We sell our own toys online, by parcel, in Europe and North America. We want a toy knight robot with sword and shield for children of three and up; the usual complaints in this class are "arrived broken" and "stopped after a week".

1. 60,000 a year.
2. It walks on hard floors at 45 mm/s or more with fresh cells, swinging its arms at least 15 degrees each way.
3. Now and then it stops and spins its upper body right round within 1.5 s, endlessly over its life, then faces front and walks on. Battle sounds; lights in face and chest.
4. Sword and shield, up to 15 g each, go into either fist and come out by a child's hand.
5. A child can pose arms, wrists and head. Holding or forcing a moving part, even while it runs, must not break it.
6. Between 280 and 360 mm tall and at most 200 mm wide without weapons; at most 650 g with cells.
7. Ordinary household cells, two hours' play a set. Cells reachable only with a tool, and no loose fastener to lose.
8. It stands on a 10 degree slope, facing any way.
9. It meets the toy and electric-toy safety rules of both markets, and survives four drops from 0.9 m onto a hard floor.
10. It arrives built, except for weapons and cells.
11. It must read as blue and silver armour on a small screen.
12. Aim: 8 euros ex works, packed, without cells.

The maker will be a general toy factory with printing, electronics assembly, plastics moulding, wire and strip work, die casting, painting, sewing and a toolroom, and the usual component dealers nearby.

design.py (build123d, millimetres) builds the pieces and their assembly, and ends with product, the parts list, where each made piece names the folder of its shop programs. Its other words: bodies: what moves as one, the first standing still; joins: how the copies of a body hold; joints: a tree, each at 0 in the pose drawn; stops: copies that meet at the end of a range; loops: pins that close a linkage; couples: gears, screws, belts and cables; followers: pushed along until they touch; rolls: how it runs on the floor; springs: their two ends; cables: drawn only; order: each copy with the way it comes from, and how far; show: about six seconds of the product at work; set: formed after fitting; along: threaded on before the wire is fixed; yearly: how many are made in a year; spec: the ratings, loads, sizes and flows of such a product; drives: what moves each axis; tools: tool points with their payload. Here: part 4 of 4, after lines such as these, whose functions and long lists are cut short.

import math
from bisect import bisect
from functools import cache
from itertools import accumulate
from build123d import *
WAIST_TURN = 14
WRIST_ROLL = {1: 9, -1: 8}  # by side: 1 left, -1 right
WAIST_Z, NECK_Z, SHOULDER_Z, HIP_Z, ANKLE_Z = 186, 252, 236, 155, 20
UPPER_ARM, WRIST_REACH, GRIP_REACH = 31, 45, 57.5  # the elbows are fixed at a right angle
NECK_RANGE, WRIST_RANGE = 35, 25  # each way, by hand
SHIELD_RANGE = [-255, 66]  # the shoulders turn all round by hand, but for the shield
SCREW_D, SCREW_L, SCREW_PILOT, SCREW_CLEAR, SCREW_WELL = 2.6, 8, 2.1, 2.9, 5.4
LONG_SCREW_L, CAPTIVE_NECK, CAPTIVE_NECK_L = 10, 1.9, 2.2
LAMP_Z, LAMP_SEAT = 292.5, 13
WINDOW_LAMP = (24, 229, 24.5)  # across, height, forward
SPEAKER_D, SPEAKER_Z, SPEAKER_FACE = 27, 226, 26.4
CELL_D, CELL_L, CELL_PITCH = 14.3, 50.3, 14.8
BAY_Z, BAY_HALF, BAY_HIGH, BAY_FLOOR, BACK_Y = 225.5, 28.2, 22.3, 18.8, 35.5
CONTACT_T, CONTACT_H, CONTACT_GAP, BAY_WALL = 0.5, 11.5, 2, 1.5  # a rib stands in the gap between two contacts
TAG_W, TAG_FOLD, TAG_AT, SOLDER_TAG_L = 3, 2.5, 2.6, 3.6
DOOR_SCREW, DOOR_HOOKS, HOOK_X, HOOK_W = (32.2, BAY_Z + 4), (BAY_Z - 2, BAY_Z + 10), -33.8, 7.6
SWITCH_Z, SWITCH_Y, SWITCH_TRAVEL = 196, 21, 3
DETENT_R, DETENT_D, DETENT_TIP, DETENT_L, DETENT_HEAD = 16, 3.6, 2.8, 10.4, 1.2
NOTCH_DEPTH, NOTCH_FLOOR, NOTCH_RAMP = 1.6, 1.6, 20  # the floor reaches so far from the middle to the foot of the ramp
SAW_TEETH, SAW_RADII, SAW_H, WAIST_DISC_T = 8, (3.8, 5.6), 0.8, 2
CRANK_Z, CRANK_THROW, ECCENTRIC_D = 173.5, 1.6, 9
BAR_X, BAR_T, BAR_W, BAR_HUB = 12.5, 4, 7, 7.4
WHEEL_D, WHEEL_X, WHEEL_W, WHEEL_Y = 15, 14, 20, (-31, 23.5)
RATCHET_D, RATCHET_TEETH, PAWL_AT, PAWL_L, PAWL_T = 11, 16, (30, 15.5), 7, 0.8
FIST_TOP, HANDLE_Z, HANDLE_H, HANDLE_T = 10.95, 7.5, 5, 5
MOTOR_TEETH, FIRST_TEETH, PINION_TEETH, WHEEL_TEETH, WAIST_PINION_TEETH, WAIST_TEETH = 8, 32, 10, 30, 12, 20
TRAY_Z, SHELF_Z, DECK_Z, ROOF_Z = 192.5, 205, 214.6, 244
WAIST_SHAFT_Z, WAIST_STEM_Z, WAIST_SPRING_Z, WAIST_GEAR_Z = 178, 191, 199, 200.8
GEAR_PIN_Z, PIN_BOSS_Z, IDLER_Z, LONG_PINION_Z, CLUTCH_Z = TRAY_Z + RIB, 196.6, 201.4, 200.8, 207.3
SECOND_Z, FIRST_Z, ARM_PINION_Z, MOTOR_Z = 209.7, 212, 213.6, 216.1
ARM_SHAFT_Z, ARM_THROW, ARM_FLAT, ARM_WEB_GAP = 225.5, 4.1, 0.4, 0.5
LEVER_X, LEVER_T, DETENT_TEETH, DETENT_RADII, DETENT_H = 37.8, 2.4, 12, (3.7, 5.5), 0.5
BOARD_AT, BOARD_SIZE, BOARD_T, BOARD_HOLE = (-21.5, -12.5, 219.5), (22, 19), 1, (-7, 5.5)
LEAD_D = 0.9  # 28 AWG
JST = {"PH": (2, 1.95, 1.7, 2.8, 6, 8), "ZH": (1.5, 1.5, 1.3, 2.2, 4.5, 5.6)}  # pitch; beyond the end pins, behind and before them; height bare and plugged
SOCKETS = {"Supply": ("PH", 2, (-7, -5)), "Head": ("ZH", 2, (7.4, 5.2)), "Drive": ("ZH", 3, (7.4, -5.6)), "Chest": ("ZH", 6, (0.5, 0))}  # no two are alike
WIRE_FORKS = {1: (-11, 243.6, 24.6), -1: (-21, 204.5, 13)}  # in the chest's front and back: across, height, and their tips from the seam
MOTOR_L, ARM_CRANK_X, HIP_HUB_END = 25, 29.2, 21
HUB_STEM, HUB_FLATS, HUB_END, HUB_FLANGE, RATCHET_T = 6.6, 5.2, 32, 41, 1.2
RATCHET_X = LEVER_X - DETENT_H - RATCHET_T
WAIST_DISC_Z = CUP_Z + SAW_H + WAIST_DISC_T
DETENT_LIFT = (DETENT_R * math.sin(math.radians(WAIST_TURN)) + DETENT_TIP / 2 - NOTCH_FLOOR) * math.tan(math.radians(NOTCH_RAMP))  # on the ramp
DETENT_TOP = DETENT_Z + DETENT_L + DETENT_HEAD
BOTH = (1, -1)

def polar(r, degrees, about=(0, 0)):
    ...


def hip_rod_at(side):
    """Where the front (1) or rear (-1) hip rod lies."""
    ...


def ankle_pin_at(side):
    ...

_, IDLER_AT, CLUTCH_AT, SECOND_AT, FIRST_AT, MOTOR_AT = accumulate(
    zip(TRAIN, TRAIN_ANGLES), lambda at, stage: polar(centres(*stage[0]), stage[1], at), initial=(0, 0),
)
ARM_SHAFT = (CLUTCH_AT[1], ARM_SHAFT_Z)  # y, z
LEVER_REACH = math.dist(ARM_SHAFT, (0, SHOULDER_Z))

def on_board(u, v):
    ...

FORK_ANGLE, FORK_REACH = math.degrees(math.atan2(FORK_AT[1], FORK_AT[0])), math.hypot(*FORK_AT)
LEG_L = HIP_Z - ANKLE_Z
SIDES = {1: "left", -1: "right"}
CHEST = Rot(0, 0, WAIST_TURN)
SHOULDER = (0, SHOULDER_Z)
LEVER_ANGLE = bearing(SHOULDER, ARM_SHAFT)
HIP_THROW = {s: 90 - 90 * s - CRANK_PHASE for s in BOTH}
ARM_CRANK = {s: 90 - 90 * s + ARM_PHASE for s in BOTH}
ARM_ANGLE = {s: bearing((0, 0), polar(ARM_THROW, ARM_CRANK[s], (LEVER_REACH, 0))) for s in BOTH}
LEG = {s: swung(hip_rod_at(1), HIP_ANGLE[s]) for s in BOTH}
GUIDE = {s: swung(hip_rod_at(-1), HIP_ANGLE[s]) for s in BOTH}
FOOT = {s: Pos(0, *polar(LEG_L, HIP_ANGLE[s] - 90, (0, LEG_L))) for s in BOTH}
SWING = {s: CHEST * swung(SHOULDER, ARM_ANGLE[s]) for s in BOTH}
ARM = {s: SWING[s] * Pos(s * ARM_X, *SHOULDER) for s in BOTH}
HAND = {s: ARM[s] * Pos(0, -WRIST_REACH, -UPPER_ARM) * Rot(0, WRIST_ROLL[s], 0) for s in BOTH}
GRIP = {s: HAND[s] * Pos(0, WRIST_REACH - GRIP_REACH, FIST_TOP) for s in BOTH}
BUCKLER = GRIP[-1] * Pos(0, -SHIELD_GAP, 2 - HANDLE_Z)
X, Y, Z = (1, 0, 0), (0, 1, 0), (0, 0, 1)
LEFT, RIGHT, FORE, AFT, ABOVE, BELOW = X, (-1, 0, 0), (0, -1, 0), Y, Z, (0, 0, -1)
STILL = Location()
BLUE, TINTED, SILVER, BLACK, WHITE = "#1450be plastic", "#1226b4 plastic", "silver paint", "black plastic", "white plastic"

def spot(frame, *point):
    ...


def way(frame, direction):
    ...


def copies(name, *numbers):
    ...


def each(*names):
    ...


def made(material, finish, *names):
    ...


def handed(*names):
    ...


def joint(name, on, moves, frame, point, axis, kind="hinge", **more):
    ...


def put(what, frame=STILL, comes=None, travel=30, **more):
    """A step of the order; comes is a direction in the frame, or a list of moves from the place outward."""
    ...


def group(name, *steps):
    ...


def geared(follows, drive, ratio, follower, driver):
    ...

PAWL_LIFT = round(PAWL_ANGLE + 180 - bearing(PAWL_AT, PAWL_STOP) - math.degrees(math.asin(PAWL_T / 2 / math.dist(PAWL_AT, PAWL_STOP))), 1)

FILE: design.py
def limbs(s):
    """Bodies, joins, joints, loops, stops, followers and springs of one side."""
    side, n = SIDES[s], 1 if s > 0 else 2
    own = lambda *names: [f"{side.title()} {name}-1" for name in names]
    one_of = lambda *names: [f"{name}-{n}" for name in names]
    two_of = lambda name: copies(name, 2 * n - 1, 2 * n)
    (bar, outer, inner), (foot, sole, instep, wing), (back, palm) = own("drive bar", "leg outer", "leg inner"), own(
        "foot", "sole", "instep plate", "ankle wing",
    ), own("fist back", "fist palm")
    guide, guard, badge, pawl = one_of("Guide bar", "Shin guard", "Shin badge", "Pawl")
    (front_wheel, rear_wheel), (front_tyre, rear_tyre) = two_of("Ratchet wheel"), two_of("Tyre")
    lever, hub, disc, coil = one_of("Arm lever", "Shoulder hub", "Shoulder ratchet", "Shoulder spring")
    ring, arm_a, arm_b, armour_a, armour_b = one_of("Wrist ring", "Upper arm A", "Upper arm B", "Pauldron A", "Pauldron B")
    pins, axles, forearm, block_name = two_of("Ankle pin"), two_of("Axle"), two_of("Forearm half"), "Hip pouch-1" if s > 0 else "Hip pistol-1"
    held = each("Hilt A", "Hilt B", "Blade") + copies("Hilt gem", 1, 2) if s > 0 else each("Shield handle", "Shield", "Shield jewel")
    leg, guiding, shoe, rocker, arm, hand = (f"{side} {name}" for name in ("leg", "guide", "foot", "lever", "arm", "hand"))
    bar_x, wheel_x = s * (BAR_X + BAR_T / 2), s * (WHEEL_X + WHEEL_W / 2)
    pin_at = polar(ARM_THROW, LEVER_ANGLE + ARM_CRANK[s], ARM_SHAFT)
    return {
        "bodies": {
            leg: [bar, outer, inner, guard, badge, block_name, pins[0], *two_of("Leg screw")],
            guiding: [guide, pins[1]],
            shoe: [foot, sole, instep, wing, *two_of("Foot screw")],
            f"{side} front wheel": [front_wheel, front_tyre, axles[0]],
            f"{side} rear wheel": [rear_wheel, rear_tyre, axles[1]],
            f"{side} pawl": [pawl],
            rocker: [lever],
            f"{side} ratchet": [disc],
            arm: [hub, coil, ring, arm_a, arm_b, armour_a, armour_b, *forearm, *one_of("Washer", "Spring screw", "Hub screw", "Arm screw")],
            hand: [back, palm, *held],
        },
        "joins": [
            *(
                [a, b, "press"]
                for a, b in (
                    (pins[0], bar), (pins[1], guide), (axles[0], front_wheel), (axles[1], rear_wheel),
                    (front_tyre, front_wheel), (rear_tyre, rear_wheel),
                )
            ),
            *(
                [a, b, "glue"]
                for a, b in (
                    (guard, outer), (badge, guard), (block_name, outer), (instep, foot), (wing, foot), (armour_a, armour_b),
                    (armour_a, arm_a), (armour_b, arm_b), forearm, (forearm[0], arm_a), (back, palm),
                )
            ),
        ],
        "joints": [
            joint(f"{side} hip", "pelvis", leg, STILL, (bar_x, *hip_rod_at(1)), X),
            joint(f"{side} guide", "pelvis", guiding, STILL, (bar_x, *hip_rod_at(-1)), X),
            joint(f"{side} ankle", leg, shoe, FOOT[s], (bar_x, *ankle_pin_at(1)), X),
            *(
                joint(f"{side} {end} wheel", shoe, f"{side} {end} wheel", FOOT[s], (wheel_x, y, WHEEL_D / 2), X)
                for end, y in zip(("front", "rear"), WHEEL_Y)
            ),
            joint(f"{side} pawl", shoe, f"{side} pawl", FOOT[s], (wheel_x, *PAWL_AT), X, range=[-PAWL_LIFT, 6]),
            joint(f"{side} swing", "chest", rocker, CHEST, (s * (LEVER_X + LEVER_T / 2), *SHOULDER), X),
            joint(
                f"{side} shoulder", rocker, arm, CHEST, (s * (LEVER_X + LEVER_T / 2), *SHOULDER), X,
                holds_by=[lever, disc], **({"range": SHIELD_RANGE} if s < 0 else {}),
            ),
            joint(
                f"{side} ratchet", arm, f"{side} ratchet", CHEST,
                (s * (RATCHET_X + RATCHET_T / 2), *SHOULDER), (-s, 0, 0), "slide",
                range=[0, DETENT_H],
            ),
            joint(
                f"{side} wrist",
                arm,
                hand,
                ARM[s],
                (0, 1 - WRIST_REACH, -UPPER_ARM),
                Y,
                range=[-WRIST_RANGE - WRIST_ROLL[s], WRIST_RANGE - WRIST_ROLL[s]],
                holds_by=[ring, back],
            ),
        ],
        "loops": [
            {
                "between": [leg, "crank"],
                "type": "slot",
                "at": spot(STILL, bar_x, *polar(CRANK_THROW, FORK_ANGLE + HIP_THROW[s], (0, CRANK_Z))),
                "axis": X,
                "along": way(LEG[s], (0, *polar(1, FORK_ANGLE))),
            },
            {"between": [guiding, shoe], "at": spot(FOOT[s], bar_x, *ankle_pin_at(-1)), "axis": X},
            {
                "between": [rocker, "arm shaft"],
                "type": "slot",
                "at": spot(CHEST, s * (LEVER_X + LEVER_T / 2), *pin_at),
                "axis": way(CHEST, X),
                "along": way(SWING[s], (0, *polar(1, LEVER_ANGLE))),
            },
        ],
        "stops": [
            *(
                {"joint": f"{side} wrist", "at": end * WRIST_RANGE - WRIST_ROLL[s], "between": [back if end == s else palm, forearm[end < 0]]}
                for end in BOTH
            ),
            {"joint": f"{side} pawl", "at": -PAWL_LIFT, "between": [pawl, foot]},
        ],
        "followers": [
            {"joint": f"{side} pawl", "between": [pawl, rear_wheel], "toward": 1},
            {"joint": f"{side} ratchet", "between": [disc, lever], "toward": -1},
        ],
        "springs": [{"copy": coil, "from": [arm, spot(CHEST, s * HUB_END, *SHOULDER)], "to": [f"{side} ratchet", spot(CHEST, s * RATCHET_X, *SHOULDER)]}],
        "leg": [
            group(f"{side} drive bar", put(bar), put(pins[0], STILL, LEFT)),
            group(f"{side} guide bar", put(guide), put(pins[1], STILL, LEFT)),
            group(f"{side} front wheel", put(front_wheel), put(front_tyre, STILL, RIGHT), put(axles[0], STILL, LEFT)),
            group(f"{side} rear wheel", put(rear_wheel), put(rear_tyre, STILL, RIGHT), put(axles[1], STILL, LEFT)),
            group(
                leg,
                put(foot),
                put(instep, STILL, ABOVE),
                put(f"@{side} drive bar", LEG[s], [(0, 0, -8), (0, 2, 0), (0, 0, -122), (0, 2, 0), (0, 0, -60)]),
                put(f"@{side} guide bar", GUIDE[s], BELOW, 180),
                put(pawl, STILL, BELOW),
                put(f"@{side} front wheel", STILL, BELOW),
                put(f"@{side} rear wheel", STILL, BELOW),
                put(sole, STILL, BELOW),
                put(two_of("Foot screw"), STILL, BELOW),
                put(wing, STILL, (s, 0, 0)),
                *([put(copies("Hip rod", 1, 2), STILL, RIGHT, 50)] if s < 0 else []),
                put(inner, STILL, (-s, 0, 0), 40),
                put(outer, STILL, (s, 0, 0), 40),
                put(two_of("Leg screw"), STILL, (-s, 0, 0)),
                put(guard, LEG[s], FORE, 60),
                put(badge, LEG[s], FORE),
                put(block_name, STILL, (s, 0, 0)),
            ),
        ],
        "arm": [
            # The friction ring is stretched over the fist's flange
            group(f"{side} fist", put(back), put(palm, HAND[s], (-s, 0, 0)), put(ring, in_place="threaded")),
            group(
                arm,
                put(hub),
                put(arm_b if s > 0 else arm_a, CHEST, (s, 0, 0)),
                put(one_of("Hub screw"), CHEST, (s, 0, 0)),
                put(arm_a if s > 0 else arm_b, CHEST, (s, 0, 0)),
                put(one_of("Arm screw"), CHEST, RIGHT),
                *(put(copy, CHEST, (-s, 0, 0)) for copy in (lever, disc, coil, *one_of("Washer", "Spring screw"))),
                put(forearm[0], CHEST, LEFT),
                put(f"@{side} fist", CHEST, RIGHT, 40),
                put(forearm[1], CHEST, RIGHT),
                put(armour_a, ARM[s], (0, -s, 0), 40),
                put(armour_b, ARM[s], (0, s, 0), 40),
            ),
        ],
    }


def both(key):
    return limbs(1)[key] + limbs(-1)[key]


def lead(colour, start, *points, end=BELOW):
    """A wire in the chest that leaves its first point along start, and meets its last one along end."""
    chords = [(Vector(b) - Vector(a)).normalized() for a, b in zip(points, points[1:])]
    ways = [Vector(start), *(a + b for a, b in zip(chords, chords[1:])), Vector(end)]
    through = [["head" if p[2] > NECK_Z + 10 else "chest", spot(CHEST, *p), way(CHEST, d.normalized())] for p, d in zip(points, ways)]
    return {"d": LEAD_D, "finish": f"{colour} plastic", "through": through}


def plug_top(name, k):
    """Where a lead leaves a plug."""
    series, ways, (u, v) = SOCKETS[name]
    return *on_board(u + JST[series][0] * (k - (ways - 1) / 2), v), BOARD_AT[2] + BOARD_T + JST[series][5]


def leads():
    """The way of every wire. Those to the chest's front make a loop over the board, so that it can be held open to plug them in."""
    tag_x, tag_y, switch_y = BAY_HALF - CONTACT_T / 2, BAY_FLOOR - 2.8, SWITCH_Y - 6.4
    plus_z, minus_z = (BAY_Z + s * (CELL_PITCH + TAG_AT - TAG_W / 2) for s in BOTH)
    motor_x, motor_y, motor_z = MOTOR_AT[0], MOTOR_AT[1] - 8.9, MOTOR_Z + MOTOR_L - 1.6
    lamp_x, lamp_z, lamp_y = WINDOW_LAMP[0], WINDOW_LAMP[1], 4.5 - WINDOW_LAMP[2]
    (front_x, front_z, front_y), (back_x, back_z, back_y) = WIRE_FORKS[1], WIRE_FORKS[-1]

    def supply(k):
        """From the fork in the back, round the gear case and over the board's edge."""
        x, y, z = plug_top("Supply", k)
        fork = [(back_x + s * 2, back_y + 1.4 + 1.2 * k, back_z) for s in BOTH]
        out = y + 1.3 * k
        rise = [(-30.5, out + 1, 213.5), (-33.6, out, 220.5), (-34, out, z)]
        return [*fork, (-26.5 - k, 6, 204.5), (-27.5 - k, -8, 206), *rise, ((x - 34) / 2, out, z + 3 + k), (x, y, z)]

    def loop(k):
        x = plug_top("Chest", k)[0]
        return [(x, -19, 242.5), (x, -9.5, 242.5), (x, -5, 237.5), (x, -11, 231), plug_top("Chest", k)]

    def forked(k):
        y = -front_y - 1 - 1.1 * (5 - k)
        return [(front_x + 2, y, front_z), (front_x - 2, y, front_z), *loop(k)]

    wires = [
        lead("red", BELOW, (-tag_x, tag_y, plus_z), (-26, 15, 232), (-25, 12, 212), (-22, 11.5, 199), (-12, 14.6, SWITCH_Z), (-3.9, switch_y, SWITCH_Z), end=LEFT),
        lead("red", ABOVE, (0, switch_y, SWITCH_Z + 0.2), (-5, 14.4, 201.4), (-13, 14.4, 203.4), *supply(0)),
        lead("black", RIGHT, (tag_x - CONTACT_T / 2, tag_y, minus_z - 1.5), (24, 16, 204.6), (18, 15.6, 202.4), (3.4, 16.8, 201), (-7, 15.8, 202.6), *supply(1)),
        lead("yellow", RIGHT, (motor_x - 5, motor_y, motor_z - 0.2), (-10.5, -21.2, 235), plug_top("Drive", 2)),
        lead("red", (-1, 0, 2), (motor_x + 4, motor_y, motor_z), (0, -21.6, 242), (-11.5, -21.3, 238), plug_top("Drive", 0)),
        lead("white", ABOVE, (-9.5, -22.7, SPEAKER_Z + 1), (-6, -23.4, 236), (-5, -24.4, 241), *forked(5)),
        lead("white", ABOVE, (9.5, -22.7, SPEAKER_Z + 1), (5, -23.6, 237), (-2, -25.4, 242.6), *forked(4)),
    ]
    for k, colour in enumerate(("black", "orange")):
        leg, apart = 2.5 * k - 1.25, 1.4 * k
        neck = [(-7, -3 - apart, 276), (-10.3, -3.2 - apart, 247), (-13.5 - apart, -6.5, 237)]
        wires += [
            lead(colour, ABOVE, (leg - lamp_x, lamp_y, lamp_z + 0.25), (leg - lamp_x, -23, 237.5), *loop(k)),
            lead(colour, ABOVE, (lamp_x - leg, lamp_y, lamp_z + 0.25), (17 - apart, -23.5, 242.6 - apart), (4, -28.4 + apart, front_z), *forked(2 + k)),
            lead(colour, BELOW, (leg, 4.5 - LAMP_SEAT, LAMP_Z - 0.25), *neck, plug_top("Head", 1 - k)),
        ]
    return wires


def hooked(s):
    """An arm's fork goes on its crank pin, and its hub then rolls into the seat in the chest's back."""
    fork = LEVER_ANGLE + ARM_ANGLE[s]
    reach = math.dist(SHOULDER, polar(ARM_THROW, LEVER_ANGLE + ARM_CRANK[s], ARM_SHAFT))
    pivot_z, angle = SHOULDER_Z + reach / math.sin(math.radians(fork)), 15 if s > 0 else 22
    moves = [(0, *polar(-(LEVER_REACH + ARM_THROW + 3 - reach), fork + angle)), (0, -60, 0)]
    return put(f"@{SIDES[s]} arm", CHEST, moves, turn={"at": spot(CHEST, 0, 0, pivot_z), "axis": way(CHEST, X), "angle": angle})


WAIST_SPEED = 300  # degrees a second
HOME, OVERRUN = -WAIST_TURN, 50  # the chest on its stop, and how far it spins past a whole turn before the motor runs forward again
STRIDE = 4 * LEG_L * CRANK_THROW / FORK_REACH  # mm a turn of the crank
SPRUNG = [("minus", "End contact-2", 1), ("lower", "Bridge contact-2", -1), ("upper", "Bridge contact-1", 1)]  # the contacts with a spring, and their side


def running(*stations):
    waist = [0, *(chest - 360 * turns * WAIST_PINION_TEETH / WAIST_TEETH for turns, chest in stations)]
    return [
        {
            "move": {"waist": to, "crank": 360 * turns, "roll": round(turns * STRIDE)},
            "light": True, "seconds": round(abs(to - start) / WAIST_SPEED, 2), "steady": True,
        }
        for (turns, _), start, to in zip(stations, waist, waist[1:])
    ]


product = {
    "name": "Toy knight robot with sword and shield",
    "yearly": 60000,
    "pieces": {
        **made(
            "ABS", BLUE, "Head front", "Head back", "Brow star", *handed("ear fin", "foot"), "Pauldron A", "Pauldron B",
            "Forearm half", "Shin guard", "Hip pouch", "Hip pistol", "Shield", "Shield handle",
        ),
        **made(
            "ABS", SILVER, "Mask", "Crest", "Chest front", "Chest back", "Battery door",
            "Pelvis front", "Pelvis back", "Shin badge", "Hilt A", "Hilt B",
        ),
        **made("ABS", SILVER, *handed("leg outer", "leg inner", "instep plate", "ankle wing", "fist back", "fist palm")),
        **made("ABS", BLACK, "Upper arm A", "Upper arm B", *handed("sole"), "Gear tray", "Gear deck", "Gear cap"),
        **made("PC", TINTED, "Eye visor", *handed("chest window"), "Blade", "Hilt gem", "Shield jewel"),
        **made(
            "acetal (POM)", WHITE, "Motor pinion", "First gear", "Second gear", "Clutch gear",
            "Long pinion", "Arm pinion", "Idler gear", "Waist gear", "Waist crown", "Crank pinion", "Crown gear",
        ),
        **made("acetal (POM)", WHITE, "Arm crank", "Arm lever", "Eccentric", "Detent pin"),
        **made("PA6", WHITE, "Waist ratchet", "Shoulder ratchet"),
        **made("acetal (POM)", BLACK, "Waist collar", "Shoulder hub", *handed("drive bar"), "Guide bar", "Ratchet wheel"),
        **made("TPE", "black rubber", "Tyre"),
        **made("TPE", "#b8bcc2 plastic", "Tall hose", "Low hose"),
        **made("cold-heading steel C10C", "nickel", "Waist shaft", "Clutch shaft", "Arm shaft", "Crankshaft", "Hip rod", "Axle", "Ankle pin", "Gear pin"),
        **{name: {**piece, "set": True} for name, piece in made("steel DC01", "nickel", "End contact", "Bridge contact").items()},
        **made("steel DC01", "nickel", "Pawl"),
        **made("stainless steel 304", "stainless steel", "Clutch spring", "Detent spring"),
        **made("spring steel", "nickel", "Shoulder spring", "Waist spring", "Cell spring"),
        **made("FR4", "green", "Sound board"),
        **{f"{place} screw": {"bought": "TAPPING 2.6x8"} for place in ("Head", "Board", "Pelvis", "Leg", "Foot", "Spring", "Hub", "Arm")},
        **{f"{place} screw": {"bought": "TAPPING 2.6x10"} for place in ("Chest", "Case")},
        "Door screw": {
            "bought": "captive tapping screw 2.6 x 8, pan head", "material": "steel", "finish": "zinc steel", "grams": 0.5,
            "threads": [{"male": True, "d": SCREW_D, "pitch": -1.17, "from": [0, 0, -CAPTIVE_NECK_L], "to": [0, 0, -SCREW_L]}],
        },
        "Washer": {"bought": "wide washer DIN 9021 M3", "material": "steel", "finish": "zinc steel", "grams": 0.35},
        "Hip clip": {"bought": "DIN6799 3.2"},
        "Door clip": {"bought": "DIN6799 1.9"},
        "Neck ring": {"bought": "ORING 28x2"},
        "Wrist ring": {"bought": "ORING 9x1.5"},
        "Cell": {"bought": "CELL AA", "grams": 23},
        "Lamp": {"bought": "LED 3", "finish": "clear"},
        "Motor": {"bought": "brushed motor 130, 4.5 V, 9000 rpm, 0.8 mN m, knurled shaft", "material": "steel", "finish": "zinc steel", "grams": 16},
        "Motor shaft": {"bought": "brushed motor 130, 4.5 V, 9000 rpm, 0.8 mN m, knurled shaft", "material": "steel", "finish": "steel", "grams": 0.8},
        "Capacitor": {"bought": "ceramic capacitor 100 nF 50 V", "material": "ceramic", "finish": "#c8862a plastic", "grams": 0.1},
        "Speaker": {"bought": "speaker 27 mm, 8 ohm 0.5 W", "material": "steel", "finish": BLACK, "grams": 4},
        "Switch": {"bought": "slide switch 12 x 6 x 5, on-off, 30 V 1 A", "material": "steel", "finish": "zinc steel", "grams": 0.6},
        "Switch knob": {"bought": "slide switch 12 x 6 x 5, on-off, 30 V 1 A", "material": "acetal (POM)", "finish": BLACK, "grams": 0.1},
        **{
            f"{name} {half}": {
                "bought": f"JST {series} {kind}, {ways} ways, {2 if series == 'PH' else 1} A",
                "material": "PA6", "finish": WHITE, "grams": round(0.05 * ways, 2),
            }
            for name, (series, ways, _) in SOCKETS.items() for half, kind in (("socket", "header"), ("plug", "crimp plug"))
        },
    },
    "bodies": {
        "pelvis": [
            *each("Pelvis front", "Pelvis back", "Waist collar"),
            *copies("Pelvis screw", 1, 2, 3),
            *copies("Hip rod", 1, 2),
            *copies("Hip clip", 1, 2),
        ],
        "crank": [*each("Crankshaft", "Crank pinion"), *copies("Eccentric", 1, 2)],
        "waist shaft": each("Waist shaft", "Waist crown", "Waist gear", "Waist spring"),
        "waist ratchet": each("Waist ratchet"),
        "chest": [
            *each(
                "Chest front", "Chest back", *handed("chest window"), "Tall hose", "Low hose",
                "Battery door", "Door screw", "Door clip", "Gear tray", "Gear deck", "Gear cap",
            ),
            *each("Motor", "Capacitor", "Sound board", "Board screw", "Speaker", "Switch", "Detent spring"),
            *(f"{name} {half}-1" for name in SOCKETS for half in ("socket", "plug")),
            *copies("Chest screw", 1, 2, 3, 4), *copies("Case screw", 1, 2), *copies("Gear pin", 1, 2, 3), *copies("Lamp", 2, 3),
            *copies("Cell", 1, 2, 3), *copies("Cell spring", 1, 2, 3), *copies("End contact", 1, 2), *copies("Bridge contact", 1, 2),
        ],
        "switch knob": each("Switch knob"),
        "rotor": each("Motor shaft", "Motor pinion"),
        "first gear": each("First gear"),
        "second gear": each("Second gear"),
        # The clutch gear turns with its shaft only by its sprung face teeth, and slips when the toy is held
        "clutch": each("Clutch shaft", "Long pinion", "Clutch gear", "Clutch spring", "Arm pinion"),
        "idler": each("Idler gear"),
        "detent": each("Detent pin"),
        "arm shaft": [*each("Arm shaft", "Crown gear"), *copies("Arm crank", 1, 2)],
        "head": [
            *each("Head front", "Head back", "Neck ring", "Eye visor", "Lamp", "Mask", "Brow star", "Crest", *handed("ear fin")),
            *copies("Head screw", 1, 2),
        ],
        **limbs(1)["bodies"],
        **limbs(-1)["bodies"],
    },
    # Pressed gears and wheels sit on knurls, cranks and eccentrics on flats. Mouldings are cemented on unpainted faces;
    # lamps, speaker and switch are set in hot-melt glue
    "joins": [
        *([hub, shaft_name, "press"] for shaft_name, hubs in {
            "Crankshaft-1": ["Crank pinion-1", *copies("Eccentric", 1, 2)],
            "Waist shaft-1": each("Waist gear", "Waist crown"),
            "Clutch shaft-1": each("Long pinion", "Arm pinion"),
            "Arm shaft-1": ["Crown gear-1", *copies("Arm crank", 1, 2)],
            "Motor shaft-1": each("Motor pinion"),
            **{gear_pin: each("Gear tray") for gear_pin in copies("Gear pin", 1, 2, 3)},
        }.items() for hub in hubs),
        *([trim, base, "glue"] for base, trims in {
            "Head front-1": each("Eye visor", "Mask", "Crest", *handed("ear fin")),
            "Mask-1": each("Brow star"),
            "Eye visor-1": ["Lamp-1"],
            "Chest front-1": each("Speaker", *handed("chest window")),
            "Left chest window-1": ["Lamp-2"],
            "Right chest window-1": ["Lamp-3"],
            "Chest back-1": each("Switch"),
            "Hilt A-1": each("Hilt B", "Hilt gem"),
            "Hilt B-1": ["Hilt gem-2"],
            "Shield-1": each("Shield handle", "Shield jewel"),
        }.items() for trim in trims),
        *([f"Hip clip-{n}", f"Hip rod-{n}", "snap"] for n in (1, 2)),
        *(
            [grip, f"{side} fist {half}-1", "snap"]
            for grip, side, half in (
                ("Hilt A-1", "Left", "back"), ("Hilt B-1", "Left", "palm"), ("Shield handle-1", "Right", "back"), ("Shield handle-1", "Right", "palm"),
            )
        ),
        *([f"Cell spring-{n}", contact, "solder"] for n, (_, contact, _) in enumerate(SPRUNG, 1)),
        *([f"{kind} contact-{n}", "Chest back-1", "stake"] for kind in ("End", "Bridge") for n in (1, 2)),
        *([f"{name} socket-1", "Sound board-1", "solder"] for name in SOCKETS),
        *([f"{name} plug-1", f"{name} socket-1", "press"] for name in SOCKETS),
        ["Door clip-1", "Door screw-1", "snap"],
        ["Capacitor-1", "Motor-1", "solder"],
        *both("joins"),
    ],
    "joints": [
        joint("crank", "pelvis", "crank", STILL, (0, 0, CRANK_Z), X),
        joint("waist shaft", "pelvis", "waist shaft", STILL, (0, 0, WAIST_Z + 2), Z),
        joint("waist ratchet", "waist shaft", "waist ratchet", STILL, (0, 0, WAIST_DISC_Z - 1), Z, "slide", range=[0, SAW_H]),
        # The motor works between chest and waist shaft, so this joint is measured from the shaft. The chest itself rides on the collar
        joint("waist", "waist shaft", "chest", STILL, (0, 0, WAIST_Z + 2), Z),
        joint("detent", "chest", "detent", CHEST, (-DETENT_R, 0, TRAY_Z + 2), Z, "slide", range=[-DETENT_LIFT, NOTCH_DEPTH - DETENT_LIFT]),
        *(
            joint(name, "chest", name, CHEST, (*at, z), Z)
            for name, at, z in (
                ("idler", IDLER_AT, IDLER_Z), ("clutch", CLUTCH_AT, DECK_Z + 1), ("second gear", SECOND_AT, SECOND_Z),
                ("first gear", FIRST_AT, FIRST_Z), ("rotor", MOTOR_AT, DECK_Z + 1),
            )
        ),
        joint("arm shaft", "chest", "arm shaft", CHEST, (0, *ARM_SHAFT), X),
        joint(
            "switch", "chest", "switch knob", CHEST, (0, SWITCH_Y - 1.5, SWITCH_Z), X, "slide",
            range=[0, SWITCH_TRAVEL], holds_by=each("Switch", "Switch knob"),
        ),
        joint("neck", "chest", "head", CHEST, (0, 0, NECK_Z - 0.5), Z, range=[-NECK_RANGE, NECK_RANGE], holds_by=each("Neck ring", "Chest front")),
        *both("joints"),
    ],
    "stops": [
        *({"joint": "neck", "at": s * NECK_RANGE, "between": each("Head front", "Chest front")} for s in BOTH),
        *({"joint": "switch", "at": at, "between": each("Switch knob", "Switch")} for at in (0, SWITCH_TRAVEL)),
        *({"joint": "right shoulder", "at": at, "between": each("Shield", met)} for at, met in zip(SHIELD_RANGE, ("Pelvis back", "Hip pistol"))),
        *both("stops"),
    ],
    "loops": both("loops"),
    # No gear leaves its mesh, and none is timed
    "couples": [
        geared("waist shaft", "crank", WAIST_PINION_TEETH / WAIST_TEETH, "Waist crown-1", "Crank pinion-1"),
        geared("idler", "waist", WAIST_TEETH / WAIST_PINION_TEETH, "Idler gear-1", "Waist gear-1"),
        geared("clutch", "idler", -WHEEL_TEETH / PINION_TEETH, "Long pinion-1", "Idler gear-1"),
        geared("second gear", "clutch", -WHEEL_TEETH / PINION_TEETH, "Second gear-1", "Clutch gear-1"),
        geared("first gear", "second gear", -WHEEL_TEETH / PINION_TEETH, "First gear-1", "Second gear-1"),
        geared("rotor", "first gear", -FIRST_TEETH / MOTOR_TEETH, "Motor pinion-1", "First gear-1"),
        geared("arm shaft", "clutch", PINION_TEETH / WHEEL_TEETH, "Crown gear-1", "Arm pinion-1"),
    ],
    "followers": [
        {"joint": "waist ratchet", "between": each("Waist ratchet", "Waist collar"), "toward": -1},
        {"joint": "detent", "between": each("Detent pin", "Waist collar"), "toward": -1},
        *both("followers"),
    ],
    "springs": [
        {"copy": "Waist spring-1", "from": ["waist ratchet", [0, 0, WAIST_DISC_Z]], "to": ["waist shaft", [0, 0, WAIST_SPRING_Z]]},
        {"copy": "Detent spring-1", "from": ["detent", spot(CHEST, -DETENT_R, 0, DETENT_TOP)], "to": ["chest", spot(CHEST, -DETENT_R, 0, DECK_Z)]},
        *both("springs"),
    ],
    # One rail: 4.5 V from three AA cells, 1.1 A at most, by the red leads through switch, supply plug, fuse and polarity guard; the black one returns
    # Motor, 0.3 A running and 0.9 A at the start: H-bridge U2, drive plug, red and yellow leads. The voice chip runs it 8 s forward and 1.5 s backward in turn
    # Speaker, 0.15 A: transistor Q1, chest plug, white leads
    # Three blue lamps, 6 mA each: two outputs of the voice chip, chest and head plugs, black and orange leads. Only those of the eyes pass a joint, the neck
    # The slide switch is the only stop; there is no sensor, brake or encoder
    "cables": leads(),
    "rolls": {"along": FORE, "wheels": [
        wheel
        for n, side in enumerate(SIDES.values(), 1) for wheel in ([f"{side} front wheel", f"Tyre-{2 * n - 1}"], [f"{side} rear wheel", f"Tyre-{2 * n}"])
    ]},
    # 180:1 at 60 per cent; the peak is where the clutch slips. Backward, the ratchet holds the waist shaft and the chest spins;
    # forward, the detent pin holds the chest and the shaft turns, which gives the crank 0.05 N m at 500 degrees a second
    "drives": [{"joint": "waist", "by": each("Motor", "Motor shaft"), "rated": 0.085, "peak": 0.12, "speed": WAIST_SPEED}],
    "tools": [{"on": f"{SIDES[s].title()} fist back-1", "at": spot(GRIP[s], 0, 0, -FIST_TOP), "payload_kg": 0.015} for s in BOTH],
    "order": [
        *both("leg"),
        put("@right leg"),
        put("@left leg", STILL, LEFT, 60),
        put(copies("Hip clip", 1, 2), STILL, ABOVE),
        group("crankshaft", put("Crankshaft-1"), put("Crank pinion-1", STILL, RIGHT), put("Eccentric-1", STILL, LEFT), put("Eccentric-2", STILL, RIGHT)),
        put("@crankshaft", STILL, (0, *polar(1, FORK_ANGLE))),
        group(
            "waist", put("Waist shaft-1"), put("Waist gear-1", STILL, ABOVE, 40),
            *(put(copy, STILL, BELOW) for copy in each("Waist spring", "Waist ratchet", "Waist collar", "Waist crown")),
        ),
        # The legs stand on their feet and the crankshaft lies in their forks.
        put("@waist", STILL, ABOVE),
        put("Pelvis back-1", STILL, AFT, 60),
        put("Pelvis front-1", STILL, FORE, 60),
        put(copies("Pelvis screw", 1, 2, 3), STILL, AFT, 40),

        group("clutch", put("Clutch shaft-1"), put("Long pinion-1", STILL, BELOW), put("Clutch gear-1", STILL, ABOVE)),
        group("motor", put(each("Motor", "Motor shaft")), put("Motor pinion-1", STILL, BELOW), put("Capacitor-1", CHEST, FORE)),
        group("arm shaft", put("Arm shaft-1"), put("Crown gear-1", CHEST, LEFT), put("Arm crank-1", CHEST, LEFT), put("Arm crank-2", CHEST, RIGHT)),
        group("board", put("Sound board-1"), put([f"{name} socket-1" for name in SOCKETS], STILL, ABOVE)),
        group(
            "gearbox",
            put("Gear tray-1"),
            *(
                put(copy, STILL, ABOVE, 50)
                for copy in (
                    "Detent pin-1", "Detent spring-1", "Idler gear-1", "@clutch", *copies("Gear pin", 1, 2, 3),
                    "Second gear-1", "Clutch spring-1", "Arm pinion-1", "First gear-1", "Gear deck-1", "@motor",
                    "@arm shaft", "@board", "Board screw-1", "Gear cap-1",
                )
            ),
            put(copies("Case screw", 1, 2), STILL, ABOVE, 40),
            put("Drive plug-1", STILL, ABOVE, 10),
        ),
        put("@gearbox", STILL, ABOVE, 50),

        *(group(f"{name} contact", put(contact), put(f"Cell spring-{n}", CHEST, (-side, 0, 0))) for n, (name, contact, side) in enumerate(SPRUNG, 1)),
        group(
            "back",
            put("Chest back-1"),
            put(each("Switch", "Switch knob"), CHEST, FORE, 40),
            *(put(f"@{name} contact", CHEST, AFT) for name, _, _ in SPRUNG),
            put("End contact-1", CHEST, AFT),
        ),
        put("@back", CHEST, AFT, 70),
        # From here the toy lies on its back, and that shell is the nest for arms, hoses and head
        put("Supply plug-1", STILL, ABOVE, 10),
        *both("arm"),
        *(hooked(s) for s in BOTH),
        group(
            "head",
            put("Head front-1"),
            *(put(copy, CHEST, AFT) for copy in each("Eye visor", "Lamp", "Head back")),
            put(copies("Head screw", 1, 2), CHEST, AFT, 40),
            put("Mask-1", CHEST, FORE, 40),
            put("Brow star-1", CHEST, FORE),
            put("Crest-1", CHEST, ABOVE),
            put("Left ear fin-1", CHEST, LEFT),
            put("Right ear fin-1", CHEST, RIGHT),
            put("Neck ring-1", in_place="threaded"),  # stretched over the flange
        ),
        put(each("Tall hose", "Low hose"), CHEST, FORE, 40),
        put("@head", CHEST, FORE, 70),
        put(each("Head plug", "Chest plug"), STILL, ABOVE, 10),
        group(
            "front",
            put("Chest front-1"),
            put(each(*handed("chest window")), CHEST, AFT, 40),
            put(copies("Lamp", 2, 3), CHEST, AFT, 40),
            put("Speaker-1", CHEST, AFT, 40),
        ),
        put("@front", CHEST, FORE, 100),
        put(copies("Chest screw", 1, 2, 3, 4), CHEST, AFT, 50),
        put(copies("Cell", 1, 2, 3), CHEST, AFT),
        group("door", put("Battery door-1"), put("Door screw-1", CHEST, AFT), put("Door clip-1", CHEST, ABOVE)),
        # Hooked in aslant, and drawn shut by its screw
        put("@door", CHEST, [(1.4, 0, 0), (0, 20, 0)], turn={"at": spot(CHEST, HOOK_X, BACK_Y, BAY_Z), "axis": Z, "angle": 7}),

        group(
            "sword", put("Hilt A-1"), put("Blade-1", GRIP[1], RIGHT), put("Hilt B-1", GRIP[1], RIGHT),
            put("Hilt gem-1", GRIP[1], LEFT), put("Hilt gem-2", GRIP[1], RIGHT),
        ),
        put("@sword", GRIP[1], ABOVE),
        group("shield", put("Shield-1"), put("Shield jewel-1", BUCKLER, FORE), put("Shield handle-1", BUCKLER, AFT)),
        put("@shield", GRIP[-1], ABOVE),
    ],
    "show": [
        {"move": {"neck": 30, "left shoulder": -60, "left wrist": 15, "right wrist": -15}, "seconds": 1},
        {"move": {"neck": -30, "left shoulder": 0, "right shoulder": -30}, "seconds": 1},
        {"move": {"neck": 0, "right shoulder": 0, "left wrist": 0, "right wrist": 0}, "seconds": 0.7},
        {"move": {"switch": SWITCH_TRAVEL}, "light": True, "seconds": 0.3},
        *running((0, HOME), (3, HOME), (3, HOME + 360 + OVERRUN), (3, HOME + 360), (5, HOME + 360)),
    ],
    "spec": {"grams": 495, "volts": 4.5},
}
